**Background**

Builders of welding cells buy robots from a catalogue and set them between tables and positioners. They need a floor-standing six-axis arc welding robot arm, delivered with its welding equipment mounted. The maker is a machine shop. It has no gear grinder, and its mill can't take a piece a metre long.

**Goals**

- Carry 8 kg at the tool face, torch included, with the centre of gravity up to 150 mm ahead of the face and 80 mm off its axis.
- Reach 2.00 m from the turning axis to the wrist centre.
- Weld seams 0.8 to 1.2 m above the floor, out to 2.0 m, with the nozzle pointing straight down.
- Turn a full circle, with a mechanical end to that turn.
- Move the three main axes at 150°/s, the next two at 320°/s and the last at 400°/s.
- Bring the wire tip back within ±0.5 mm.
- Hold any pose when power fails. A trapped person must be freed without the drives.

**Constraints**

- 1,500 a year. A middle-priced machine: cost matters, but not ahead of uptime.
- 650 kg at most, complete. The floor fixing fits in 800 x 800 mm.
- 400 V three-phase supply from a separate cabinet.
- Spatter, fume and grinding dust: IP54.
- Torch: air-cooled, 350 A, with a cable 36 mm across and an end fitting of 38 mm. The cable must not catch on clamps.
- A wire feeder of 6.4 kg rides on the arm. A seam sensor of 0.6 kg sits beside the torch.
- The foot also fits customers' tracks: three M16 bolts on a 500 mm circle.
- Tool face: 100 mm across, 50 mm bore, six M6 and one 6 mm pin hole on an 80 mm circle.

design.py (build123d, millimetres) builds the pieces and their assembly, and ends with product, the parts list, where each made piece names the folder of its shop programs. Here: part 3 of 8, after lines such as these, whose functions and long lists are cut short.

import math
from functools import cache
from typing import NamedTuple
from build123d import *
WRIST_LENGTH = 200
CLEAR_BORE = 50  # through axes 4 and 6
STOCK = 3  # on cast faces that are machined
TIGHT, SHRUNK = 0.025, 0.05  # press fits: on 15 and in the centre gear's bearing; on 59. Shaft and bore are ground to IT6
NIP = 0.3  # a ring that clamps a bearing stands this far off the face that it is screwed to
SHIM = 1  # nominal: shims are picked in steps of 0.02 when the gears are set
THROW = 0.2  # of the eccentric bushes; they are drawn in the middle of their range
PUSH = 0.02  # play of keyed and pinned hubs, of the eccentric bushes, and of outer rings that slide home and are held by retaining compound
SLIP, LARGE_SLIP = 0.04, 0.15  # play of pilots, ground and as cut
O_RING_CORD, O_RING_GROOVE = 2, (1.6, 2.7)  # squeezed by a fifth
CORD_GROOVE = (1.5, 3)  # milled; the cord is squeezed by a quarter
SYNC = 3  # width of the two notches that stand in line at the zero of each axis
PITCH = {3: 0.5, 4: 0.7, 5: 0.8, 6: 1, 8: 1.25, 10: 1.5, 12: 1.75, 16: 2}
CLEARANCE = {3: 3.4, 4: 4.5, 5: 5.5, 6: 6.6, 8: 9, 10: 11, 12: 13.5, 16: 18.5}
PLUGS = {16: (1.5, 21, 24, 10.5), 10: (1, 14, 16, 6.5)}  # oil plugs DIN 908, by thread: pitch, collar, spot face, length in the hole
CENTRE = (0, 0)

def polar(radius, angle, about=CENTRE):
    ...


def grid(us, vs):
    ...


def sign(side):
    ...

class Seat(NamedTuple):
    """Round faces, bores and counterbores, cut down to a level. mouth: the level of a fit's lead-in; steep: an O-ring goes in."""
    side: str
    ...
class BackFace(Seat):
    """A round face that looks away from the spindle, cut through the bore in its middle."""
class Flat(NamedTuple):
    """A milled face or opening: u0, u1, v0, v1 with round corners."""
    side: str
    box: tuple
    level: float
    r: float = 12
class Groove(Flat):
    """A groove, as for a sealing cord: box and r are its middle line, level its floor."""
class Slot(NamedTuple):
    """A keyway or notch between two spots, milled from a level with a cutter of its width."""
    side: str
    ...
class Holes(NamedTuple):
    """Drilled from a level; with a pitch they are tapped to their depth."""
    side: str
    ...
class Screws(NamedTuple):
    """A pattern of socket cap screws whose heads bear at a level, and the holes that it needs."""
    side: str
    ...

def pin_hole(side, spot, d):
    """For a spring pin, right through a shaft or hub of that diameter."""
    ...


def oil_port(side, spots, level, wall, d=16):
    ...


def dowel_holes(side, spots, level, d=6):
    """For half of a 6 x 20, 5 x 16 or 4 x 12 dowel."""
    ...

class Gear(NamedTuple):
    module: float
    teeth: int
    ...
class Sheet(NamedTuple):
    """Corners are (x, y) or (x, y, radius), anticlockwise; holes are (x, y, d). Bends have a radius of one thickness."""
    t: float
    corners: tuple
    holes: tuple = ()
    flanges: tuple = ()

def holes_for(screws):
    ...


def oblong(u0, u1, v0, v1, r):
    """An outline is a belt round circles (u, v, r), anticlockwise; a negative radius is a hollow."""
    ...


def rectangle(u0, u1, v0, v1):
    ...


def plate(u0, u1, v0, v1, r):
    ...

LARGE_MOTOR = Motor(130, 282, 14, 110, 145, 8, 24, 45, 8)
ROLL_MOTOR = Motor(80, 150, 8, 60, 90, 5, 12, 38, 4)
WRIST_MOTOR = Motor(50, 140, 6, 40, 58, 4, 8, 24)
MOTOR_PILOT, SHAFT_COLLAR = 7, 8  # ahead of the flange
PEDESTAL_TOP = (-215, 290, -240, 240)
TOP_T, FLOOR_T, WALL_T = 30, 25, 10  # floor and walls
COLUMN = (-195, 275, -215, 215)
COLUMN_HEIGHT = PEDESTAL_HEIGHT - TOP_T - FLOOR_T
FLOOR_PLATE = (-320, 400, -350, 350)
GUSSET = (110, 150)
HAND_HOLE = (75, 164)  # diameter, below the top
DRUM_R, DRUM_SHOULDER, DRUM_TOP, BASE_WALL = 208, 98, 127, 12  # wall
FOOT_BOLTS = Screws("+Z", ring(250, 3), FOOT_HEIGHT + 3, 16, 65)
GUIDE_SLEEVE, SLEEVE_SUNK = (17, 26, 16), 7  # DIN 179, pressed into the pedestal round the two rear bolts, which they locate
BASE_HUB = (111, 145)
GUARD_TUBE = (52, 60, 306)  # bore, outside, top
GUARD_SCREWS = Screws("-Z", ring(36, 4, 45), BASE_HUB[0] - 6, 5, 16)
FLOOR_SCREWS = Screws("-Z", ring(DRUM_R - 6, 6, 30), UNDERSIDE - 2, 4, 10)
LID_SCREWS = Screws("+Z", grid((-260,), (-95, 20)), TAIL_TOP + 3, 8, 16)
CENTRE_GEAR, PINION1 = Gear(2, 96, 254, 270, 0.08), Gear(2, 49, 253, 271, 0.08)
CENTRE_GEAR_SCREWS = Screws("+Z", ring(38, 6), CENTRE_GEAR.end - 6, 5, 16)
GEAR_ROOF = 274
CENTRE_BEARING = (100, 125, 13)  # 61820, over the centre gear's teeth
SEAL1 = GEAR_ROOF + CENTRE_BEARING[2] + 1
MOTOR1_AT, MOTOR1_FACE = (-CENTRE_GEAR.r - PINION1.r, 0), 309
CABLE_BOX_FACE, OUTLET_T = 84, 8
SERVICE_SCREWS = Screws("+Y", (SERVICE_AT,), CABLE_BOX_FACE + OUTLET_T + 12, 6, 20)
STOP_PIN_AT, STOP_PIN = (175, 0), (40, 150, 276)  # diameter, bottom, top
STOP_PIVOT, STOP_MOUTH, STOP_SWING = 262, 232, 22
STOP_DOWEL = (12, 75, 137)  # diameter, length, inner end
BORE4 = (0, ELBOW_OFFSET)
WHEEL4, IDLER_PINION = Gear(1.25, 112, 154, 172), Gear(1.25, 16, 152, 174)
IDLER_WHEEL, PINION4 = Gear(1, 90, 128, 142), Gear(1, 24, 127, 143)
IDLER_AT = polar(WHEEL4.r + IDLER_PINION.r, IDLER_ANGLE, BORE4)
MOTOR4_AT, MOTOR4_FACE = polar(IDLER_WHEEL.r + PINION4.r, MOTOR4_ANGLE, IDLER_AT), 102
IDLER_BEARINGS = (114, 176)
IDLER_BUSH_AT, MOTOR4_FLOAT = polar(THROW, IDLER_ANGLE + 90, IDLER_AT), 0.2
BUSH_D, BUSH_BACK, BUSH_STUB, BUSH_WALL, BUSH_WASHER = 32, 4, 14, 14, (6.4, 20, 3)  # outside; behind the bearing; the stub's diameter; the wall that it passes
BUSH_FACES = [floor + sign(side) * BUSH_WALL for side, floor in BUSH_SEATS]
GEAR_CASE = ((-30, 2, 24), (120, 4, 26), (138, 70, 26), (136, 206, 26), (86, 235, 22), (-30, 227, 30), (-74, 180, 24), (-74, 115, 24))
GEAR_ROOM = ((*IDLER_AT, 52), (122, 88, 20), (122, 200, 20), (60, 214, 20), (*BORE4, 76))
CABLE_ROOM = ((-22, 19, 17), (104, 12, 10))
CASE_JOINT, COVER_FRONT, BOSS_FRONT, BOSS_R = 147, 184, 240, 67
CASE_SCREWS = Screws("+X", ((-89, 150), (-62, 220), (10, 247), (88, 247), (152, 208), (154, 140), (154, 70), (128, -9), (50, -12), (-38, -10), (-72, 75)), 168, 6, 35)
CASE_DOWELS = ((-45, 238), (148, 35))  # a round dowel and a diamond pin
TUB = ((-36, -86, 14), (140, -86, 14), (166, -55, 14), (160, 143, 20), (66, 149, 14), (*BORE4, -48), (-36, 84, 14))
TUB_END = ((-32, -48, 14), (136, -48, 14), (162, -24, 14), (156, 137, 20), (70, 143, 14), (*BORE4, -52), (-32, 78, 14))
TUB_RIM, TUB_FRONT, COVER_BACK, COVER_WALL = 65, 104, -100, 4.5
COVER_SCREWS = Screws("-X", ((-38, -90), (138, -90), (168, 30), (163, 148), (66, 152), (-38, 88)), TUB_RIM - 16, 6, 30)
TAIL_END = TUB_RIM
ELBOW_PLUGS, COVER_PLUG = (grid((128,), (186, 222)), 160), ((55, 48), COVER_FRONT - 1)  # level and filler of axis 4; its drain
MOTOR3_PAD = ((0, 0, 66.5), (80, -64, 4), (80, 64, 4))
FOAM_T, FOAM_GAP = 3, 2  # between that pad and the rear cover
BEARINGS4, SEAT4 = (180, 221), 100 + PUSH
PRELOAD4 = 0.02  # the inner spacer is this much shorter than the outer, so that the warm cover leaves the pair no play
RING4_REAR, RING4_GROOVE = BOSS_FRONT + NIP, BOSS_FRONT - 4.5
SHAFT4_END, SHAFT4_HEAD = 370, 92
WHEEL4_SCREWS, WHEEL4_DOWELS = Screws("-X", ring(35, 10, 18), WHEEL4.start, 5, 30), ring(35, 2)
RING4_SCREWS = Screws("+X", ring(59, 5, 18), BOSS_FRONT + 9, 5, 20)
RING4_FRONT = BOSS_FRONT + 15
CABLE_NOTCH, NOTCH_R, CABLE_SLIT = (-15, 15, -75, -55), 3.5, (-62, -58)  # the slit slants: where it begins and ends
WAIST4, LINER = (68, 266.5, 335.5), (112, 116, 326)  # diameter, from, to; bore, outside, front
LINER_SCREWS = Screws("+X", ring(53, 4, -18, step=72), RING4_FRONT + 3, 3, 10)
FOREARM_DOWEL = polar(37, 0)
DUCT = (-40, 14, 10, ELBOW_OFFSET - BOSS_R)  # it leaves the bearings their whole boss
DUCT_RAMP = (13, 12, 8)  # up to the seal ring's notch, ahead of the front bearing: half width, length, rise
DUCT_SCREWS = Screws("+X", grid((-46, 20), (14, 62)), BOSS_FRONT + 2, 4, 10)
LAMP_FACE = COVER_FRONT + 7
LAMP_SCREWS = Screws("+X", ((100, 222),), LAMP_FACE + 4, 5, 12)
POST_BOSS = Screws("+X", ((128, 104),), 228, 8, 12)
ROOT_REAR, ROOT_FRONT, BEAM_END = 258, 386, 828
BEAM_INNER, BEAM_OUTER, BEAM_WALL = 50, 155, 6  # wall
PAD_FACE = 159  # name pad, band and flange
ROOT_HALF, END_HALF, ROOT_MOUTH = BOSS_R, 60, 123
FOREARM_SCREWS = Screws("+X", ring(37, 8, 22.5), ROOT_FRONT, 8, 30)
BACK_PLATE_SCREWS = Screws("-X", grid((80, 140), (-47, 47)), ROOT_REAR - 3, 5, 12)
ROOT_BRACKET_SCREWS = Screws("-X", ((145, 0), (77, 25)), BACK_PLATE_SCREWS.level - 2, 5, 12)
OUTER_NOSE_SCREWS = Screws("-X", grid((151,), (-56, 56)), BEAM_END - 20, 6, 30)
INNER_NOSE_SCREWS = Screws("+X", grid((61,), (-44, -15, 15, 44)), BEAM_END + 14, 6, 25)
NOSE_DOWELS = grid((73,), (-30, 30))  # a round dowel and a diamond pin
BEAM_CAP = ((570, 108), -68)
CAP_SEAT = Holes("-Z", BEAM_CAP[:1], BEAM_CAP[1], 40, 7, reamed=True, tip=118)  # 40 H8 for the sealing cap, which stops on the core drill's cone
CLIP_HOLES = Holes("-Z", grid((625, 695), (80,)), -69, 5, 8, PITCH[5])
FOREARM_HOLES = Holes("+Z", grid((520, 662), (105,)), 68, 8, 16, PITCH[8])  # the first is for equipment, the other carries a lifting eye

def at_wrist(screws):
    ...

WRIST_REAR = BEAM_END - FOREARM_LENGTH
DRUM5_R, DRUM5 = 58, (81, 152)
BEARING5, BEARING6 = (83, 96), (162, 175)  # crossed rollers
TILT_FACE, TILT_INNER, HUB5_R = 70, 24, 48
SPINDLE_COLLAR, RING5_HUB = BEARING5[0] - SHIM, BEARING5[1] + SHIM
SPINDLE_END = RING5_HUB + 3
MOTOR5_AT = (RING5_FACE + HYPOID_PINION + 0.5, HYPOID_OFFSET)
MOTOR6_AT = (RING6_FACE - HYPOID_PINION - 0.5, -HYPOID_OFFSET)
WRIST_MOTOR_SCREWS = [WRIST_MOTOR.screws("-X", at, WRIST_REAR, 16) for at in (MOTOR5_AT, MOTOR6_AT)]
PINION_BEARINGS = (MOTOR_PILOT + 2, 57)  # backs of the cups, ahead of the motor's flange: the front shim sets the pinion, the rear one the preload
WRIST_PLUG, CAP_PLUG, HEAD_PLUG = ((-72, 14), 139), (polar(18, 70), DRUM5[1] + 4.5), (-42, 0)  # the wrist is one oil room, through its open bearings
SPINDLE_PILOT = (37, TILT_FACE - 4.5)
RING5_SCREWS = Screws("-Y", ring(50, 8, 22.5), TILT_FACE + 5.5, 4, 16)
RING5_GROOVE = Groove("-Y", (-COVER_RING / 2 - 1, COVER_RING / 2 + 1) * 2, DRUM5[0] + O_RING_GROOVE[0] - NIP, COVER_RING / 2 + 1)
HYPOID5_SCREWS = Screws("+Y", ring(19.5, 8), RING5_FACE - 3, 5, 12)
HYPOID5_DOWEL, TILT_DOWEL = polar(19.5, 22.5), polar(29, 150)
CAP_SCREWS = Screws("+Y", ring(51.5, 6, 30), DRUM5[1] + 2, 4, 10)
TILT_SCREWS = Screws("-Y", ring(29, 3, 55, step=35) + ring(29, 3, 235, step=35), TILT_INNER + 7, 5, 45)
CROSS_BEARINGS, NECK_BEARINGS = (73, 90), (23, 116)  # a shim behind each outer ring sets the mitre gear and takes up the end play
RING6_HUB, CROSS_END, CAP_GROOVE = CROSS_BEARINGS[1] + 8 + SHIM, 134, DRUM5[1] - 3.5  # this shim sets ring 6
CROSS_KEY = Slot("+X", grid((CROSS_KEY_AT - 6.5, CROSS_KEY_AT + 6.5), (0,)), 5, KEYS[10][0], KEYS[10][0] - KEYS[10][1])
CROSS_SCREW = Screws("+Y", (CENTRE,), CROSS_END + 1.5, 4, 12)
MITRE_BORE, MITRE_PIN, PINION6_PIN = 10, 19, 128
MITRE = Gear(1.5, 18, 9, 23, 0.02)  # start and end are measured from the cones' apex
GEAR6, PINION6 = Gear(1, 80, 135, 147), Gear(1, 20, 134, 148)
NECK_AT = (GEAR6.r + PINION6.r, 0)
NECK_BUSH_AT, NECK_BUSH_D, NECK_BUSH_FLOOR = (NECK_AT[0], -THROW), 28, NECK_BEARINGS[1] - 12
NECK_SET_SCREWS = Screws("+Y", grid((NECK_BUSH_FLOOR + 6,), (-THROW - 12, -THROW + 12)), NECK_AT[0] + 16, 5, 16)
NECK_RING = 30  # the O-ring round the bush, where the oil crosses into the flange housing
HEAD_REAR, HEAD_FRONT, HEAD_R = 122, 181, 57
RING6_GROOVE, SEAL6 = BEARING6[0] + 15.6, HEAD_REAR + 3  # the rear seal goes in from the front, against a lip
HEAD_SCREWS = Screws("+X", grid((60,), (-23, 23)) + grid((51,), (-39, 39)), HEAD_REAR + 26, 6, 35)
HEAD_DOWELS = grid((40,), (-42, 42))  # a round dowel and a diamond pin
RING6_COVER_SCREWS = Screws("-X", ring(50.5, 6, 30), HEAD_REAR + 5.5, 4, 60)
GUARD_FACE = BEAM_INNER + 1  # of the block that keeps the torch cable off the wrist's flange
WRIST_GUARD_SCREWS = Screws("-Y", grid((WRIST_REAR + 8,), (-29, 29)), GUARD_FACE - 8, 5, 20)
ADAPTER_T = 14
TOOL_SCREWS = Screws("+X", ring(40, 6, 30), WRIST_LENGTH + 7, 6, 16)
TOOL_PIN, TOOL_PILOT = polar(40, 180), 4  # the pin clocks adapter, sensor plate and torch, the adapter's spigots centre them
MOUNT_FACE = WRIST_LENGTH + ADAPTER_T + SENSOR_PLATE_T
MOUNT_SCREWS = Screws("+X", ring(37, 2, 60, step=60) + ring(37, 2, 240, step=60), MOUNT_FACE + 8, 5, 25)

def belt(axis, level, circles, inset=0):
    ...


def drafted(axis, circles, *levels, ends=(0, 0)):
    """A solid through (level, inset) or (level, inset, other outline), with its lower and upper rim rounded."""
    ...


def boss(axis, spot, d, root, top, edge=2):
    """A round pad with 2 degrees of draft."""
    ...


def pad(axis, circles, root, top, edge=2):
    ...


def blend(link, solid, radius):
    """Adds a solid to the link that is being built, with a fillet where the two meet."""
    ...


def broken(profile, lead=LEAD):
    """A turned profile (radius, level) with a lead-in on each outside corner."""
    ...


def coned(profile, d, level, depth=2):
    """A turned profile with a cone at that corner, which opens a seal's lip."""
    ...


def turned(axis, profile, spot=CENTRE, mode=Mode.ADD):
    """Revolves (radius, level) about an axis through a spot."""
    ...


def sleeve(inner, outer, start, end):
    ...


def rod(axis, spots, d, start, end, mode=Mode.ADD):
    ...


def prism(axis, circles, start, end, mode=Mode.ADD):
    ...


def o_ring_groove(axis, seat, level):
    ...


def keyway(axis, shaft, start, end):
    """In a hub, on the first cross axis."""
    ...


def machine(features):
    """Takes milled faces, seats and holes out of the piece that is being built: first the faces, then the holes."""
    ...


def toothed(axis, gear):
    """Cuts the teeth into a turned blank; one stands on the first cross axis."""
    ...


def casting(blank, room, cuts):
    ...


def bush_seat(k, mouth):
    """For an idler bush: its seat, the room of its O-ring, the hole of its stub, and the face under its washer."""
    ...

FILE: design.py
@cache
def gear_cover_blank():
    parting = CASE_JOINT - STOCK
    with BuildPart() as blank:
        add(drafted("X", GEAR_CASE, (parting, 0.8), (COVER_FRONT, 2), ends=(0, 7)))
        blend(blank, boss("X", BORE4, 2 * BOSS_R, COVER_FRONT - 9, BOSS_FRONT + STOCK, 0), 6)
        blend(blank, pad("X", oblong(DUCT[0] - 12, DUCT[1] + 12, DUCT[2] - 11, 125, 6), COVER_FRONT - 9, BOSS_FRONT + STOCK, 0), 3)
        add(boss("X", IDLER_AT, 46, COVER_FRONT - 9, COVER_FRONT + 10, 4))
        add(boss("X", IDLER_BUSH_AT, 28, COVER_FRONT, BUSH_FACES[1] + 2))
        blend(blank, boss("X", POST_BOSS.spots[0], 22, COVER_FRONT - 9, POST_BOSS.level + 2), 4)
        add(boss("X", LAMP_SCREWS.spots[0], 20, COVER_FRONT - 9, LAMP_FACE + 2))
        blend(blank, pad("X", ((20, 28, 5), (100, 22, 10)), COVER_FRONT - 9, 232, 3), 4)  # stiffening rib
        blend(blank, pad("X", ((40, 130, 4), (128, 104, 4)), COVER_FRONT - 9, 206, 2), 3)
        for z in (56, 160, 186):  # short ribs along the left rim
            blend(blank, pad("X", ((104, z, 3), (140, z, 3)), COVER_FRONT - 9, COVER_FRONT + 13, 1.5), 2)
    return blank.part


@cache
def gear_cover_room():
    parting = CASE_JOINT - STOCK
    with BuildPart() as gears:
        add(drafted("X", GEAR_ROOM, (parting - 22, 0.7), (parting, 0), (IDLER_BEARINGS[1] - 2, 1), ends=(0, 2)))
        turned("X", ((0, 170), (43, 170), (43, BEARINGS4[0] + 4), (47, BEARINGS4[0] + 6), (47, BOSS_FRONT + STOCK), (46, BOSS_FRONT + 28), (0, BOSS_FRONT + 28)), BORE4)
    with BuildPart() as duct:
        add(drafted("X", CABLE_ROOM, (parting - 22, 0.7), (parting, 0), (COVER_FRONT - 8, 1)))
        rod("X", (CABLE_ROOM[0][:2],), 30, 170, 200)
        add(drafted("X", oblong(*DUCT, 8), (COVER_FRONT + 8, 1), (BOSS_FRONT + STOCK, 0), (BOSS_FRONT + 28, 1)))
        half, length, rise = DUCT_RAMP
        ramp = lambda up: oblong(-half, half, DUCT[3] - 24, DUCT[3] + up, 3)
        add(drafted("X", None, (BOSS_FRONT - length - 3, 0, ramp(-2)), (BOSS_FRONT, 0, ramp(rise)), (BOSS_FRONT + STOCK, -0.1, ramp(rise)), (BOSS_FRONT + 27, 0.7, ramp(rise))))
    return gears.part, duct.part


GEAR_COVER_CUTS = [
    Flat("-X", (-115, 180, -40, 275), CASE_JOINT), Holes("-X", CASE_DOWELS, CASE_JOINT, 6, 11, reamed=True), CASE_SCREWS.clear_from(CASE_JOINT)._replace(depth=COVER_FRONT - CASE_JOINT + 3),
    Seat("-X", (IDLER_AT,), 40, IDLER_BEARINGS[1]), *bush_seat(1, IDLER_BEARINGS[1]),
    Flat("+X", (-80, 80, -8, 230), BOSS_FRONT), Seat("+X", (BORE4,), SEAT4, BEARINGS4[0], BOSS_FRONT, True), Seat("+X", (BORE4,), 92, 173),
    RING4_SCREWS.about(BORE4).tapped(BOSS_FRONT), DUCT_SCREWS.tapped(BOSS_FRONT), CASE_SCREWS.sunk(),
    Seat("+X", POST_BOSS.spots, 26, POST_BOSS.level), POST_BOSS.tapped(POST_BOSS.level),
    Seat("+X", LAMP_SCREWS.spots, 24, LAMP_FACE), LAMP_SCREWS.tapped(LAMP_FACE), *oil_port("+X", COVER_PLUG[:1], COVER_PLUG[1], 9)]


def make_gear_cover():
    return casting(gear_cover_blank(), gear_cover_room(), GEAR_COVER_CUTS)


def scallops(floor, grow):
    """The hollows in the rear cover's sides in which its screws lie."""
    return [drafted("X", ((*spot, 7.5), (*polar(30, angle, spot), 24)), (COVER_BACK - 1, -2.6 - grow), (floor, -grow)) for spot, angle in zip(COVER_SCREWS.spots, (225, 290, 0, 45, 125, 135))]


@cache
def rear_cover_blank():
    with BuildPart() as blank:
        add(drafted("X", TUB, (COVER_BACK, 0, TUB_END), (TUB_RIM - 22, 1), (TUB_RIM - 20, 0.5), (TUB_RIM + STOCK, 0), ends=(9, 0)))
        add(scallops(COVER_SCREWS.level - 2, 0), mode=Mode.SUBTRACT)
    return blank.part


@cache
def rear_cover_room():
    with BuildPart() as room:
        add(drafted("X", TUB, (COVER_BACK + COVER_WALL, COVER_WALL, TUB_END), (TUB_RIM - 22, COVER_WALL + 1), (TUB_RIM + STOCK, COVER_WALL + 0.5), (TUB_RIM + 28, COVER_WALL + 1.2), ends=(5, 0)))
        add(scallops(TUB_RIM + 30, COVER_WALL), mode=Mode.SUBTRACT)
        extrude(belt("Y", -58, MOTOR3_PAD, -FOAM_GAP), 22, dir=(0, 1, 0))  # the notch round the seat of motor 3
    return (room.part,)


REAR_COVER_CUTS = [Flat("+X", (-70, 200, -120, 180), TUB_RIM), COVER_SCREWS.clear_from(TUB_RIM), COVER_SCREWS.sunk(14)]


def make_rear_cover():
    return casting(rear_cover_blank(), rear_cover_room(), REAR_COVER_CUTS)


def beam_section(half):
    """Across the forearm: round about the axis, bevelled on the outer side."""
    side = BEAM_OUTER - 12
    return ((0, 0, half), (side - 12, 12 - half + 1.5, 12), (side - 0.8, 28 - half, 12), (side, 0, 12), (side - 0.8, half - 28, 12), (side - 12, half - 12 - 1.5, 12))


def beam_scoop(grow=0):
    """What is taken from the right of the forearm, for the torch cable."""
    outline = oblong(ROOT_FRONT + STOCK, 1000, -200, BEAM_INNER, 70)
    return drafted("Z", outline, (-72, -15 - grow), (-46, -1 - grow), (0, -grow), (46, -1 - grow), (72, -15 - grow))

@cache
def forearm_blank():
    with BuildPart() as blank:
        add(drafted("X", None, (ROOT_REAR - 2 * STOCK, 0, beam_section(ROOT_HALF)), (BEAM_END - 10, 0, beam_section(END_HALF))))
        add(drafted("Z", oblong(ROOT_REAR - STOCK - 2, 900, -100, 200, 8), (-80, 2), (0, 0), (80, 2)), mode=Mode.INTERSECT)
        add(beam_scoop(), mode=Mode.SUBTRACT)
        add(drafted("Z", oblong(ROOT_FRONT + STOCK - 0.4, 480, -100, 46, 3), (-80, -1.6), (0, 0), (80, -1.6)), mode=Mode.SUBTRACT)  # room for the screws' heads
        add(drafted("Z", oblong(BEAM_END - 23, BEAM_END + STOCK + 2, BEAM_INNER - 2, PAD_FACE + STOCK, 5), (-65, 1.3), (0, 0), (65, 1.3), ends=(3, 3)))
        with BuildPart():  # name pad
            add(drafted("Z", oblong(650, 812, 130, PAD_FACE + STOCK, 5), (-44, 0.9), (0, 0), (29, 0.6)))
            prism("Y", oblong(649, 813, -42, 27, 11), 120, 170, Mode.INTERSECT)
        add(drafted("Z", oblong(395, 417, 130, PAD_FACE + STOCK, 3), (-44, 0.9), (0, 0), (44, 0.9), ends=(2, 2)))  # band
        tail = lambda face: oblong(399, 413, 130, face, 3)  # its ends run on over the bevels
        add(drafted("Z", None, (-59, 1.2, tail(152)), (-43, 0.9, tail(158)), (0, 0, tail(158)), (43, 0.9, tail(158)), (59, 1.2, tail(152))))
        blend(blank, pad("Z", ((300, 122, 9), (BEAM_CAP[0][0] - 30, 118, 9)), -40, -74, 5), 5)  # cable rib
        add(pad("Z", oblong(ROOT_REAR + 5, 298, 104, 140, 5), -40, -77, 3))  # the block at its root
        add(boss("Z", BEAM_CAP[0], 52, -40, BEAM_CAP[1]))
        blend(blank, pad("Z", oblong(715, 790, 76, 122, 8), -40, -68, 4), 3)
        for spot in FOREARM_HOLES.spots:
            blend(blank, boss("Z", spot, 28, 40, FOREARM_HOLES.level + 2), 3)
        for spot in CLIP_HOLES.spots:
            blend(blank, boss("Z", spot, 13, -40, CLIP_HOLES.level), 2)
    return blank.part


@cache
def forearm_room():
    with BuildPart() as room:
        add(drafted("X", None, (ROOT_REAR + 12, BEAM_WALL - 1, beam_section(ROOT_HALF)), (BEAM_END - 16, BEAM_WALL - 1, beam_section(END_HALF))))
        add(beam_scoop(BEAM_WALL), mode=Mode.SUBTRACT)
        prism("Z", oblong(SHAFT4_END - 8, 470, -100, BEAM_INNER + BEAM_WALL + 2, 10), -80, 80, Mode.SUBTRACT)
        for holes in (FOREARM_HOLES, CLIP_HOLES):  # inner bosses keep these holes blind, and the motors' room shut
            add([boss("Z", spot, holes.d + 10, holes.level, holes.level - sign(holes.side) * (holes.depth + 9)) for spot in holes.spots], mode=Mode.SUBTRACT)
        rod("X", (CENTRE,), ROOT_MOUTH - 2 * STOCK, ROOT_REAR - 35, ROOT_REAR + 20)
        prism("X", oblong(84, 136, -38, 38, 12), ROOT_REAR - 35, ROOT_REAR + 20)
        prism("X", oblong(84, 146, -53, 53, 10), BEAM_END - 18, BEAM_END + 35)
        turned("Z", ((0, -50), (16, -50), (16, BEAM_CAP[1]), (15, BEAM_CAP[1] - 24), (0, BEAM_CAP[1] - 24)), BEAM_CAP[0])  # the core's third print
    return (room.part,)


FOREARM_CUTS = [
    Flat("-X", (-85, 175, -90, 85), ROOT_REAR), Seat("-X", (CENTRE,), ROOT_MOUTH, ROOT_REAR + 13, ROOT_REAR),
    Seat("-X", (CENTRE,), SHAFT4_HEAD, SHAFT4_END, SHAFT4_END - 8), Seat("-X", (CENTRE,), CLEAR_BORE, ROOT_FRONT + STOCK + 1), BackFace("-X", (CENTRE,), 88, ROOT_FRONT),
    Slot("-X", grid((-ROOT_HALF - 3, 0.5 - ROOT_HALF), (0,)), ROOT_REAR, SYNC, 6),
    FOREARM_SCREWS.clear_from(SHAFT4_END), dowel_holes("-X", (FOREARM_DOWEL,), SHAFT4_END), BACK_PLATE_SCREWS.tapped(ROOT_REAR), ROOT_BRACKET_SCREWS.tapped(ROOT_REAR),
    Flat("+X", (30, 180, -85, 85), BEAM_END), INNER_NOSE_SCREWS.tapped(BEAM_END)._replace(depth=19), OUTER_NOSE_SCREWS.clear_from(BEAM_END),
    Holes("+X", NOSE_DOWELS, BEAM_END, 6, 11, reamed=True),
    Flat("+Y", (385, 427, -56, 56), PAD_FACE), Flat("+Y", (640, BEAM_END + 14, -77, 77), PAD_FACE),
    *[Flat("+Y", (BEAM_END - 50, BEAM_END - 20, *sorted((side * 48, side * 75))), 143.5, 3.5) for side in (1, -1)]]


def make_forearm():
    return casting(forearm_blank(), forearm_room(), FOREARM_CUTS + [Seat("+Z", FOREARM_HOLES.spots, 32, FOREARM_HOLES.level), FOREARM_HOLES, CLIP_HOLES, CAP_SEAT])


WRIST_PARTING, PINION_SHOULDER = 112, WRIST_REAR + PINION_BEARINGS[1] + SHIM


@cache
def wrist_housing_blank():
    side = ((0, 0, DRUM5_R), (WRIST_REAR + 12, 50, 6), (WRIST_REAR + 12, -50, 6))
    with BuildPart() as blank:
        add(drafted("Y", side, (DRUM5[0] + 1, 1.8), (WRIST_PARTING, 1), (DRUM5[1] - 8, 2), ends=(0, 5)))
        add(drafted("Y", ((0, 0, DRUM5_R),), (DRUM5[0] - STOCK, 0.3), (WRIST_PARTING - 6, -0.3), (WRIST_PARTING - 4, -2.5), (WRIST_PARTING, -3), (WRIST_PARTING + 4, -2.5), (WRIST_PARTING + 6, -0.3),
                    (DRUM5[1] + STOCK, 0.5)))
        add(drafted("Y", oblong(WRIST_REAR - STOCK - 2, WRIST_REAR + 17, -65, 65, 5), (BEAM_INNER - 1, 1.3), (WRIST_PARTING, 0), (160, 1), ends=(3, 3)))
        add(drafted("Y", None, (70, 0, oblong(WRIST_REAR + 8, WRIST_REAR + 20, -52, 52, 5)), (DRUM5[0] + 4, 0, oblong(WRIST_REAR + 6, WRIST_REAR + 46, -53, 53, 5))))
    return blank.part


@cache
def wrist_housing_room():
    with BuildPart() as room:
        turned("Y", ((0, DRUM5[0] - 25), (33, DRUM5[0] - 25), (33, 102), (44, 102), (44, DRUM5[1] + STOCK), (43, DRUM5[1] + 25), (0, DRUM5[1] + 25)))
    return (room.part,)


WRIST_HOUSING_CUTS = [
    Seat("-Y", (CENTRE,), 2 * DRUM5_R + 2, DRUM5[0]), Seat("-Y", (CENTRE,), 80, BEARING5[1], DRUM5[0]), Seat("-Y", (CENTRE,), 72, 102), RING5_GROOVE, RING5_SCREWS.tapped(DRUM5[0]),
    Seat("+Y", (CENTRE,), 2 * DRUM5_R + 6, DRUM5[1]), Seat("+Y", (CENTRE,), 92, 100, DRUM5[1], True), CAP_SCREWS.tapped(DRUM5[1]),
    Flat("-X", (30, 180, -85, 85), WRIST_REAR), Seat("-X", (MOTOR5_AT, MOTOR6_AT), WRIST_MOTOR.pilot, PINION_SHOULDER, WRIST_REAR, True), Holes("-X", (MOTOR5_AT, MOTOR6_AT), PINION_SHOULDER, 22, 28),
    dowel_holes("-X", NOSE_DOWELS, WRIST_REAR), *oil_port("+Y", WRIST_PLUG[:1], WRIST_PLUG[1], 8, 10),
    *[screws.tapped(WRIST_REAR) for screws in WRIST_MOTOR_SCREWS], at_wrist(OUTER_NOSE_SCREWS).tapped(WRIST_REAR), at_wrist(INNER_NOSE_SCREWS).clear_from(WRIST_REAR),
    Flat("-Y", (WRIST_REAR + 14, WRIST_REAR + 44, -78, 78), 68), Flat("-Y", (WRIST_REAR - 15, WRIST_REAR + 28, -78, 78), GUARD_FACE), WRIST_GUARD_SCREWS.tapped(GUARD_FACE)]


def make_wrist_housing():
    return casting(wrist_housing_blank(), wrist_housing_room(), WRIST_HOUSING_CUTS)


@cache
def tilt_housing_blank():
    neck = ((0, 0, HUB5_R), (72, -52, -26), (HEAD_REAR - 8, -37, 8), (HEAD_REAR - 8, 37, 8), (72, 52, -26))
    with BuildPart() as blank:
        add(drafted("Y", neck, (TILT_INNER + 5, 0.6), (NECK_AT[0], 0), (TILT_FACE + STOCK, 0.6), ends=(5, 0)))
        add(drafted("Y", ((0, 0, HUB5_R - 3),), (TILT_INNER, 0.5), (TILT_INNER + 12, 0), ends=(4, 0)))
        add(drafted("Y", oblong(HEAD_REAR - 15, HEAD_REAR + STOCK + 1, -48, 48, 4), (TILT_INNER + 4, 0.5), (NECK_AT[0], 0), (TILT_FACE + 1, 0.5)))
        add(drafted("Y", oblong(66, 88, -35, 35, 3), (NECK_AT[0] - 4, 0.1), (NECK_AT[0], 0), (TILT_FACE + STOCK, 0.6)))  # lugs on the neck's waist
        add(boss("Y", CENTRE, 72, TILT_INNER - 1, TILT_INNER + 3, 0), mode=Mode.SUBTRACT)
        add(pad("Y", ((62, 0, 14), (86, 0, 14)), TILT_INNER + 4, TILT_INNER + 8), mode=Mode.SUBTRACT)  # hollow between the neck's two rims
    return blank.part


def tilt_housing_room():
    return ()


TILT_HOUSING_CUTS = [
    Flat("+Y", (-65, 140, -65, 65), TILT_FACE), TILT_SCREWS.clear_from(TILT_FACE), TILT_SCREWS.sunk(), dowel_holes("+Y", (TILT_DOWEL,), TILT_FACE, 4),
    Seat("+Y", (CENTRE,), SPINDLE_PILOT[0] + 6, TILT_FACE - O_RING_GROOVE[0]), Seat("+Y", (CENTRE,), SPINDLE_PILOT[0], NECK_AT[0] - 17, TILT_FACE - O_RING_GROOVE[0]),
    Slot("+Y", grid((0,), (HUB5_R + 3, HUB5_R - 2)), TILT_FACE, SYNC, 4),
    NECK_SET_SCREWS.tapped(TILT_FACE)._replace(depth=TILT_FACE - NECK_AT[0] + 5),
    Flat("+X", (10, 90, -65, 65), HEAD_REAR), Seat("+X", (NECK_BUSH_AT,), NECK_RING + 2 * O_RING_CORD, HEAD_REAR - O_RING_GROOVE[0]),
    Seat("+X", (NECK_BUSH_AT,), NECK_BUSH_D, NECK_BUSH_FLOOR - SHIM, HEAD_REAR - O_RING_GROOVE[0]), Holes("+X", (NECK_AT,), NECK_BUSH_FLOOR - SHIM, 23, NECK_BUSH_FLOOR - NECK_BEARINGS[0] - 6),
    HEAD_SCREWS.tapped(HEAD_REAR), dowel_holes("+X", HEAD_DOWELS, HEAD_REAR, 4),
    Seat("-X", (NECK_AT,), 36, -44), Seat("-X", (NECK_AT,), 32, -37, -44), Seat("-X", (NECK_AT,), 31, NECK_BEARINGS[0] - 2), Seat("-X", (NECK_AT,), 28 + PUSH, NECK_BEARINGS[0] + 8 + SHIM, NECK_BEARINGS[0] - 2)]


def make_tilt_housing():
    return casting(tilt_housing_blank(), tilt_housing_room(), TILT_HOUSING_CUTS)


@cache
def flange_housing_blank():
    parting = HEAD_REAR - STOCK
    with BuildPart() as blank:
        add(drafted("X", ((0, 0, HEAD_R),), (parting, -0.3), (HEAD_FRONT + STOCK, 0.8)))
        add(drafted("X", ((34, -39, 9), (51, -39, 9), (60, -23, 10), (60, 23, 10), (51, 39, 9), (34, 39, 9)), (parting, 0), (HEAD_SCREWS.level + 2, 0.6)))
        blend(blank, drafted("X", ((NECK_AT[0], 0, 17.5),), (parting, 0), (160, 0.8), ends=(0, 5)), 2)
        for angle in (112, 248):  # lugs for the torch cable's holder
            add(drafted("X", ((*polar(HEAD_R - 1, angle), 9),), (parting, 0), (HEAD_REAR + 14, 1), ends=(0, 4)))
    return blank.part


@cache
def flange_housing_room():
    with BuildPart() as room:
        turned("X", ((0, HEAD_REAR - 25), (26, HEAD_REAR - 25), (26, HEAD_REAR + 13), (39, HEAD_REAR + 13), (40, HEAD_FRONT + STOCK), (39, HEAD_FRONT + 25), (0, HEAD_FRONT + 25)))
    return (room.part,)


FLANGE_HOUSING_CUTS = [
    Seat("+X", (CENTRE,), 2 * HEAD_R + 4, HEAD_FRONT), Seat("+X", (CENTRE,), 90, BEARING6[0], HEAD_FRONT, True), Seat("+X", (CENTRE,), 84, SEAL6 + 7),
    Seat("+X", (CENTRE,), 68, SEAL6, SEAL6 + 7), Seat("+X", (CENTRE,), 58, HEAD_REAR - 4), HEAD_SCREWS.sunk(12),
    Flat("-X", (-80, 90, -85, 85), HEAD_REAR), Seat("-X", (NECK_AT,), 24, PINION6.end + 3),
    HEAD_SCREWS.clear_from(HEAD_REAR), RING6_COVER_SCREWS.sunk(), RING6_COVER_SCREWS.clear(HEAD_FRONT), dowel_holes("-X", HEAD_DOWELS, HEAD_REAR, 4),
    Holes("-X", (HEAD_PLUG,), HEAD_REAR, 10, 11, PLUGS[10][0])]


def make_flange_housing():
    return casting(flange_housing_blank(), flange_housing_room(), FLANGE_HOUSING_CUTS)


# ================================================================ turned pieces and gears
class Turned(NamedTuple):
    axis: str
    profile: tuple
    cuts: tuple = ()
    gear: Gear = None
    groove: tuple = None  # of an O-ring: the bore that it seals, and its level
    waist: tuple = None  # a recess with flanks of 45 degrees: diameter, start and end of its floor


def lathe_piece(spec):
    with BuildPart() as piece:
        turned(spec.axis, broken(spec.profile))
        if spec.gear:
            toothed(spec.axis, spec.gear)
        if spec.groove:
            o_ring_groove(spec.axis, *spec.groove)
        if spec.waist:
            d, start, end = spec.waist
            turned(spec.axis, ((d / 2, start), (d / 2, end), (d / 2 + 15, end + 15), (d / 2 + 15, start - 15)), mode=Mode.SUBTRACT)
        machine(spec.cuts)
    return piece.part


def steps(bore, *diameters):
    """A stepped profile. bore and each of diameters: (d, start, end), in rising order; bore may be a list of them, or None."""
    outside = [(d / 2, level) for d, start, end in diameters for level in (start, end)]
    bores = [(0, diameters[0][1], diameters[-1][2])] if bore is None else bore if isinstance(bore, list) else [bore]
    return (*outside, *[(d / 2, level) for d, start, end in bores[::-1] for level in (end, start)])


GUARD_D = GUARD_TUBE[1] - SLIP
GUARD = Turned("Z", coned(steps((GUARD_TUBE[0], GUARD_SCREWS.level, GUARD_TUBE[2]), (84, GUARD_SCREWS.level, BASE_HUB[0]), (GUARD_D, BASE_HUB[0], GUARD_TUBE[2])), GUARD_D, GUARD_TUBE[2]),
               (GUARD_SCREWS.clear(BASE_HUB[0]),))
SLEEVE1 = (64, 84, CENTRE_GEAR.start + 2)  # the input sleeve of reducer 1: bore, outside, top
CENTRE_WHEEL = Turned("Z", steps([(SLEEVE1[1] + SLIP, CENTRE_GEAR.start, SLEEVE1[2]), (SLEEVE1[0], SLEEVE1[2], CENTRE_GEAR_SCREWS.level), (88, CENTRE_GEAR_SCREWS.level, SEAL1 - 1)],
                                 (2 * CENTRE_GEAR.tip, CENTRE_GEAR.start, CENTRE_GEAR.end), (106, CENTRE_GEAR.end, GEAR_ROOF), (CENTRE_BEARING[0] + TIGHT, GEAR_ROOF, SEAL1 - 1)),
                      (CENTRE_GEAR_SCREWS.clear(SLEEVE1[2] - 2),), CENTRE_GEAR)
SHAFT1_END = MOTOR1_FACE - LARGE_MOTOR.shaft_length
MOTOR1_PINION = Turned("Z", steps([(34, PINION1.start, SHAFT1_END - 0.5), (LARGE_MOTOR.shaft + PUSH, SHAFT1_END - 0.5, MOTOR1_FACE - SHAFT_COLLAR)],
                                  (2 * PINION1.tip, PINION1.start, PINION1.end), (44, PINION1.end, MOTOR1_FACE - SHAFT_COLLAR)), (), PINION1)
PINION1_SCREWS = Screws("-Z", (MOTOR1_AT,), SHAFT1_END - 0.5 - 2, 8, 20)
STOP = Turned("Z", steps(None, STOP_PIN), (Holes("+X", ((0, STOP_PIVOT),), STOP_PIN[0] / 2, STOP_DOWEL[0] + 0.1, STOP_PIN[0] + 1),))
WHEEL4_SEAT = BEARINGS4[0] - 6
SHAFT4_TAIL = TAIL_END - 4
SHAFT4 = Turned("X", coned(coned(steps((CLEAR_BORE, SHAFT4_TAIL, SHAFT4_END), (60, SHAFT4_TAIL, WHEEL4_SEAT), (80, WHEEL4_SEAT, BEARINGS4[1] + 10), (85, BEARINGS4[1] + 10, SHAFT4_END - 22),
                                       (SHAFT4_HEAD - SLIP, SHAFT4_END - 22, SHAFT4_END)), 60, SHAFT4_TAIL), 85, BEARINGS4[1] + 10, 0.8),
                (FOREARM_SCREWS.tapped(SHAFT4_END), dowel_holes("+X", (FOREARM_DOWEL,), SHAFT4_END), WHEEL4_SCREWS.tapped(WHEEL4_SEAT), dowel_holes("-X", WHEEL4_DOWELS, WHEEL4_SEAT, 5)), waist=WAIST4)
WHEEL4_PIECE = Turned("X", steps([(60.6, WHEEL4.start, WHEEL4_SEAT - NIP), (80 + PUSH, WHEEL4_SEAT - NIP, BEARINGS4[0])], (2 * WHEEL4.tip, WHEEL4.start, WHEEL4.end), (86, WHEEL4.end, BEARINGS4[0])),
                      (WHEEL4_SCREWS.clear(WHEEL4_SEAT), Holes("-X", WHEEL4_DOWELS, WHEEL4.start, 5, WHEEL4_SEAT - WHEEL4.start + 1, reamed=True)), WHEEL4)
SPACER4 = Turned("X", sleeve(92, 99.8, BEARINGS4[0] + 10, BEARINGS4[1]))
INNER_SPACER4 = Turned("X", sleeve(80 + LARGE_SLIP, 86, BEARINGS4[0] + 10 + PRELOAD4, BEARINGS4[1]))
RING4 = Turned("X", steps([(92, BEARINGS4[1] + 10, BEARINGS4[1] + 11.5), (88, BEARINGS4[1] + 11.5, RING4_FRONT - 9), (100, RING4_FRONT - 9, RING4_FRONT)],
                          (SEAT4 - SLIP, BEARINGS4[1] + 10, RING4_REAR), (2 * BOSS_R, RING4_REAR, RING4_FRONT)),
               (RING4_SCREWS.sunk(), RING4_SCREWS.clear(BOSS_FRONT), LINER_SCREWS.tapped(RING4_FRONT), Flat("+X", CABLE_NOTCH, BOSS_FRONT - 0.5, NOTCH_R),
                Slot("+X", grid((-BOSS_R - 3, 0.5 - BOSS_R), (0,)), RING4_FRONT, SYNC, 8)), groove=(SEAT4, RING4_GROOVE))
CABLE_LINER = Turned("X", steps([(SHAFT4_HEAD + 2, RING4_FRONT, LINER_SCREWS.level), (LINER[0], LINER_SCREWS.level, LINER[2])], (LINER[1], RING4_FRONT, LINER[2])),
                     (LINER_SCREWS.clear_from(RING4_FRONT), Flat("-X", (*CABLE_NOTCH[:3], -51), RING4_FRONT + 12, NOTCH_R)))
# Each eccentric bush has its bearing on z = 0, off the middle along x
STUB_END = NIP - BUSH_BACK - BUSH_WALL
IDLER_BUSH = Turned("Z", steps(None, (BUSH_STUB, STUB_END, -BUSH_BACK), (BUSH_D - PUSH, -BUSH_BACK, 8)),
                    (Seat("+Z", ((THROW, 0),), 28 + PUSH, 0, 8), Seat("+Z", ((THROW, 0),), 24, -1),
                     Holes("-Z", (CENTRE,), STUB_END, 6, 11, PITCH[6]), Slot("-Z", grid((-BUSH_STUB / 2 - 2, BUSH_STUB / 2 + 2), (0,)), STUB_END, 3, 1.5)))
IDLER_SHAFT = Turned("X", steps(None, (12, IDLER_BEARINGS[0], IDLER_BEARINGS[0] + 8), (15 + TIGHT, IDLER_BEARINGS[0] + 8, IDLER_PINION.start), (2 * IDLER_PINION.tip, IDLER_PINION.start, IDLER_PINION.end),
                                (15, IDLER_PINION.end, IDLER_BEARINGS[1]), (12 - PUSH, IDLER_BEARINGS[1], IDLER_BEARINGS[1] + 8)), (), IDLER_PINION)
IDLER = Turned("X", steps((15, IDLER_WHEEL.start, IDLER_PINION.start), (2 * IDLER_WHEEL.tip, IDLER_WHEEL.start, IDLER_WHEEL.end), (24, IDLER_WHEEL.end, IDLER_PINION.start)), (), IDLER_WHEEL)
MOTOR4_PINION = Turned("X", steps((ROLL_MOTOR.shaft + PUSH, MOTOR4_FACE + SHAFT_COLLAR, PINION4.end), (21, MOTOR4_FACE + SHAFT_COLLAR, PINION4.start), (2 * PINION4.tip, PINION4.start, PINION4.end)), (), PINION4)
SPINDLE_SHOULDER = (CROSS_BEARINGS[0] + 8 + SHIM, CROSS_BEARINGS[1] - SHIM)
SPINDLE = Turned("Y", coned(steps([(28 + PUSH, SPINDLE_PILOT[1], SPINDLE_SHOULDER[0]), (23, *SPINDLE_SHOULDER), (28 + PUSH, SPINDLE_SHOULDER[1], SPINDLE_END)],
                                  (SPINDLE_PILOT[0] - SLIP, SPINDLE_PILOT[1], TILT_FACE), (70, TILT_FACE, SPINDLE_COLLAR), (50, SPINDLE_COLLAR, SPINDLE_END)), 70, SPINDLE_COLLAR, 1.2),
                 (TILT_SCREWS.tapped(TILT_FACE), dowel_holes("-Y", (TILT_DOWEL,), TILT_FACE, 4), HYPOID5_SCREWS.tapped(SPINDLE_END), dowel_holes("+Y", (HYPOID5_DOWEL,), SPINDLE_END, 4)))
RING5 = Turned("Y", steps([(85, TILT_FACE + 1, TILT_FACE + 8), (74, TILT_FACE + 8, BEARING5[0])], (2 * DRUM5_R - 4, TILT_FACE + 1, DRUM5[0] - NIP), (80 - SLIP, DRUM5[0] - NIP, BEARING5[0])),
               (RING5_SCREWS.sunk(), RING5_SCREWS.clear(DRUM5[0]), Slot("-Y", grid((0,), (DRUM5_R + 1, HUB5_R - 1)), TILT_FACE + 1, SYNC, 2)))
CAP_FACE, CAP_CONE, CAP_RING = DRUM5[1] + 6, (28, 20, 3.5), 34  # the raised middle: radius at its foot and top, height; radius of the groove round it
CAP = Turned("Y", (*steps(None, (92 - LARGE_SLIP, DRUM5[1] - 7, DRUM5[1]), (2 * DRUM5_R - 3, DRUM5[1], CAP_FACE))[:-2],
                   (CAP_CONE[0], CAP_FACE), (CAP_CONE[1], CAP_FACE + CAP_CONE[2]), (0, CAP_FACE + CAP_CONE[2]), (0, DRUM5[1] - 7)),
             (Groove("+Y", (-CAP_RING, CAP_RING) * 2, CAP_FACE - CORD_GROOVE[0], CAP_RING), CAP_SCREWS.sunk(), CAP_SCREWS.clear(DRUM5[1]), *oil_port("+Y", CAP_PLUG[:1], CAP_PLUG[1], 10, 10)), groove=(92, CAP_GROOVE))
MITRE_APEX = NECK_AT[0]
CROSS_SHAFT = Turned("Y", steps(None, (MITRE_BORE - PUSH, MITRE_APEX + MITRE.start + 1, CROSS_BEARINGS[0]), (12, CROSS_BEARINGS[0], CROSS_BEARINGS[0] + 8), (15, CROSS_BEARINGS[0] + 8, CROSS_BEARINGS[1]),
                                (12, CROSS_BEARINGS[1], RING6_HUB - SHIM - NIP), (MITRE_BORE - PUSH, RING6_HUB - SHIM - NIP, CROSS_END - 0.5)),
                     (pin_hole("+X", (MITRE_APEX + MITRE_PIN, 0), MITRE_BORE), CROSS_SCREW.tapped(CROSS_END - 0.5), CROSS_KEY))
NECK_SHAFT = Turned("X", steps(None, (MITRE_BORE - PUSH, MITRE.start + 1, NECK_BEARINGS[0]), (12, NECK_BEARINGS[0], NECK_BEARINGS[0] + 8), (15, NECK_BEARINGS[0] + 8, NECK_BEARINGS[1]),
                               (12, NECK_BEARINGS[1], HEAD_REAR), (MITRE_BORE - PUSH, HEAD_REAR, PINION6.end)),
                    tuple(pin_hole("+Y", (x, 0), MITRE_BORE) for x in (MITRE_PIN, PINION6_PIN)))
NECK_BUSH_ENDS = (NECK_BUSH_FLOOR - NECK_BEARINGS[1], HEAD_REAR - NIP - NECK_BEARINGS[1])
NECK_BUSH = Turned("Z", steps((20, *NECK_BUSH_ENDS), (NECK_BUSH_D - PUSH, *NECK_BUSH_ENDS)),
                   (Seat("+Z", ((THROW, 0),), 24 + PUSH, 0, NECK_BUSH_ENDS[1]),
                    Slot("-Y", grid((-NECK_BUSH_D / 2 - 4, NECK_BUSH_D / 2 + 4), (NECK_SET_SCREWS.spots[0][0] - NECK_BEARINGS[1],)), -NECK_BUSH_D / 2, 6, NECK_BUSH_D / 2)))
PINION6_PIECE = Turned("X", steps((MITRE_BORE, HEAD_REAR, PINION6.end), (15, HEAD_REAR, HEAD_REAR + 2), (16.5, HEAD_REAR + 2, PINION6.start), (2 * PINION6.tip, PINION6.start, PINION6.end)),
                       (pin_hole("+Y", (PINION6_PIN, 0), 16.5),), PINION6)
FLANGE_TAIL, RING6_FRONT = HEAD_REAR + 1, WRIST_LENGTH - 12

TOOL_FLANGE = Turned("X", coned(coned(steps((CLEAR_BORE, FLANGE_TAIL, WRIST_LENGTH), (55, FLANGE_TAIL, GEAR6.start), (59 + SHRUNK, GEAR6.start, BEARING6[0]), (60, *BEARING6),
                                            (70, BEARING6[1], RING6_FRONT + 1), (100, RING6_FRONT + 1, WRIST_LENGTH)), 55, FLANGE_TAIL, 1.3), 70, BEARING6[1], 1.2),
                     (Holes("+X", TOOL_SCREWS.spots, WRIST_LENGTH, 6, 13.5, PITCH[6]), Holes("+X", (TOOL_PIN,), WRIST_LENGTH, 6, 12, reamed=True),
                      Slot("+X", grid((0,), (53, 50.5)), WRIST_LENGTH, SYNC, 8)))
GEAR6_PIECE = Turned("X", steps((59, GEAR6.start, BEARING6[0]), (2 * GEAR6.tip, GEAR6.start, GEAR6.end), (70, GEAR6.end, BEARING6[0])), (), GEAR6)
RING6 = Turned("X", steps([(80, BEARING6[1], RING6_FRONT - 7), (85, RING6_FRONT - 7, RING6_FRONT)], (90 - SLIP, BEARING6[1], HEAD_FRONT + NIP), (2 * HEAD_R - 4, HEAD_FRONT + NIP, RING6_FRONT)),
               (Holes("-X", RING6_COVER_SCREWS.spots, HEAD_FRONT + NIP, 4, 9, PITCH[4]), Slot("+X", grid((0,), (HEAD_R + 1, HEAD_R - 2.5)), RING6_FRONT, SYNC, 3)), groove=(90, RING6_GROOVE))
ADAPTER_FRONT = WRIST_LENGTH + ADAPTER_T
ADAPTER = Turned("X", steps((44, WRIST_LENGTH - TOOL_PILOT, MOUNT_FACE + TOOL_PILOT), (CLEAR_BORE - SLIP, WRIST_LENGTH - TOOL_PILOT, WRIST_LENGTH), (100, WRIST_LENGTH, ADAPTER_FRONT),
                            (CLEAR_BORE - SLIP, ADAPTER_FRONT, MOUNT_FACE + TOOL_PILOT)),
                 (TOOL_SCREWS.sunk(), TOOL_SCREWS.clear(WRIST_LENGTH), Holes("+X", MOUNT_SCREWS.spots, ADAPTER_FRONT, 5, 16, PITCH[5]), Holes("+X", (TOOL_PIN,), ADAPTER_FRONT, 6.05, 15, reamed=True)))
SERVICE_CAP = Turned("Y", steps((CLEARANCE[6], CABLE_BOX_FACE + OUTLET_T, SERVICE_SCREWS.level), (52, CABLE_BOX_FACE + OUTLET_T, SERVICE_SCREWS.level - 3), (44, SERVICE_SCREWS.level - 3, SERVICE_SCREWS.level)))


def make_guard_tube():
    return lathe_piece(GUARD)


def make_centre_gear():
    return lathe_piece(CENTRE_WHEEL)


def make_stop_pin():
    return lathe_piece(STOP)


def make_axis4_shaft():
    return lathe_piece(SHAFT4)


def make_axis4_wheel():
    return lathe_piece(WHEEL4_PIECE)


def make_axis4_spacer():
    return lathe_piece(SPACER4)


def make_axis4_inner_spacer():
    return lathe_piece(INNER_SPACER4)


def make_axis4_seal_ring():
    return lathe_piece(RING4)


def make_cable_liner():
    return lathe_piece(CABLE_LINER)


def make_idler_bush():
    return lathe_piece(IDLER_BUSH)


def make_idler_shaft():
    return lathe_piece(IDLER_SHAFT)


def make_idler_wheel():
    return lathe_piece(IDLER)


def make_motor4_pinion():
    with BuildPart() as pinion:
        add(lathe_piece(MOTOR4_PINION))
        keyway("X", ROLL_MOTOR.shaft, MOTOR4_FACE, PINION4.end)
    return pinion.part


def make_axis5_spindle():
    return lathe_piece(SPINDLE)


def make_axis5_seal_ring():
    return lathe_piece(RING5)


def make_wrist_cap():
    return lathe_piece(CAP)


def make_cross_shaft():
    return lathe_piece(CROSS_SHAFT)


def make_neck_shaft():
    return lathe_piece(NECK_SHAFT)


def make_neck_bush():
    return lathe_piece(NECK_BUSH)


def make_axis6_pinion():
    return lathe_piece(PINION6_PIECE)


def make_tool_flange():
    return lathe_piece(TOOL_FLANGE)


def make_axis6_gear():
    return lathe_piece(GEAR6_PIECE)


def make_axis6_seal_ring():
    return lathe_piece(RING6)


def make_torch_adapter():
    return lathe_piece(ADAPTER)


def make_service_cap():
    return lathe_piece(SERVICE_CAP)


def make_motor1_pinion():
    with BuildPart() as pinion:
        add(lathe_piece(MOTOR1_PINION))
        keyway("Z", LARGE_MOTOR.shaft, PINION1.start, MOTOR1_FACE)
    return pinion.part


# ================================================================ sheet and plate
def disc(r):
    return ((0, 0, r),)


ANCHORS = grid((FLOOR_PLATE[0] + 45, FLOOR_PLATE[1] - 45), (FLOOR_PLATE[2] + 45, FLOOR_PLATE[3] - 45))
PEDESTAL_FLOOR = Sheet(FLOOR_T, plate(*FLOOR_PLATE, 20), tuple((*spot, 26) for spot in ANCHORS))
PEDESTAL_HEAD = Sheet(TOP_T, plate(*PEDESTAL_TOP, 6))
PEDESTAL_HEAD_CUTS = [Holes("+Z", FOOT_BOLTS.spots, TOP_T, 16, TOP_T + 5, PITCH[16]), Holes("+Z", grid((215, 255), (-170, 170)), TOP_T, 14, TOP_T + 1),
                      Seat("+Z", FOOT_BOLTS.spots[1:], GUIDE_SLEEVE[1], TOP_T - SLEEVE_SUNK, TOP_T)]
PEDESTAL_FRONT = Sheet(WALL_T, rectangle(COLUMN[2], COLUMN[3], 0, COLUMN_HEIGHT), ((0, COLUMN_HEIGHT + TOP_T - HAND_HOLE[1], HAND_HOLE[0]),))
PEDESTAL_SIDE = Sheet(WALL_T, rectangle(COLUMN[0] + WALL_T, COLUMN[1] - WALL_T, 0, COLUMN_HEIGHT))
PEDESTAL_GUSSET = Sheet(WALL_T, ((0, 0), (GUSSET[0], 0), (GUSSET[0], 20), (20, GUSSET[1]), (0, GUSSET[1])))
BASE_FLOOR = Sheet(2, disc(DRUM_R), holes_for(FLOOR_SCREWS))
BASE_LID = Sheet(3, plate(-402, -238, -118, 40, 8), holes_for(LID_SCREWS))
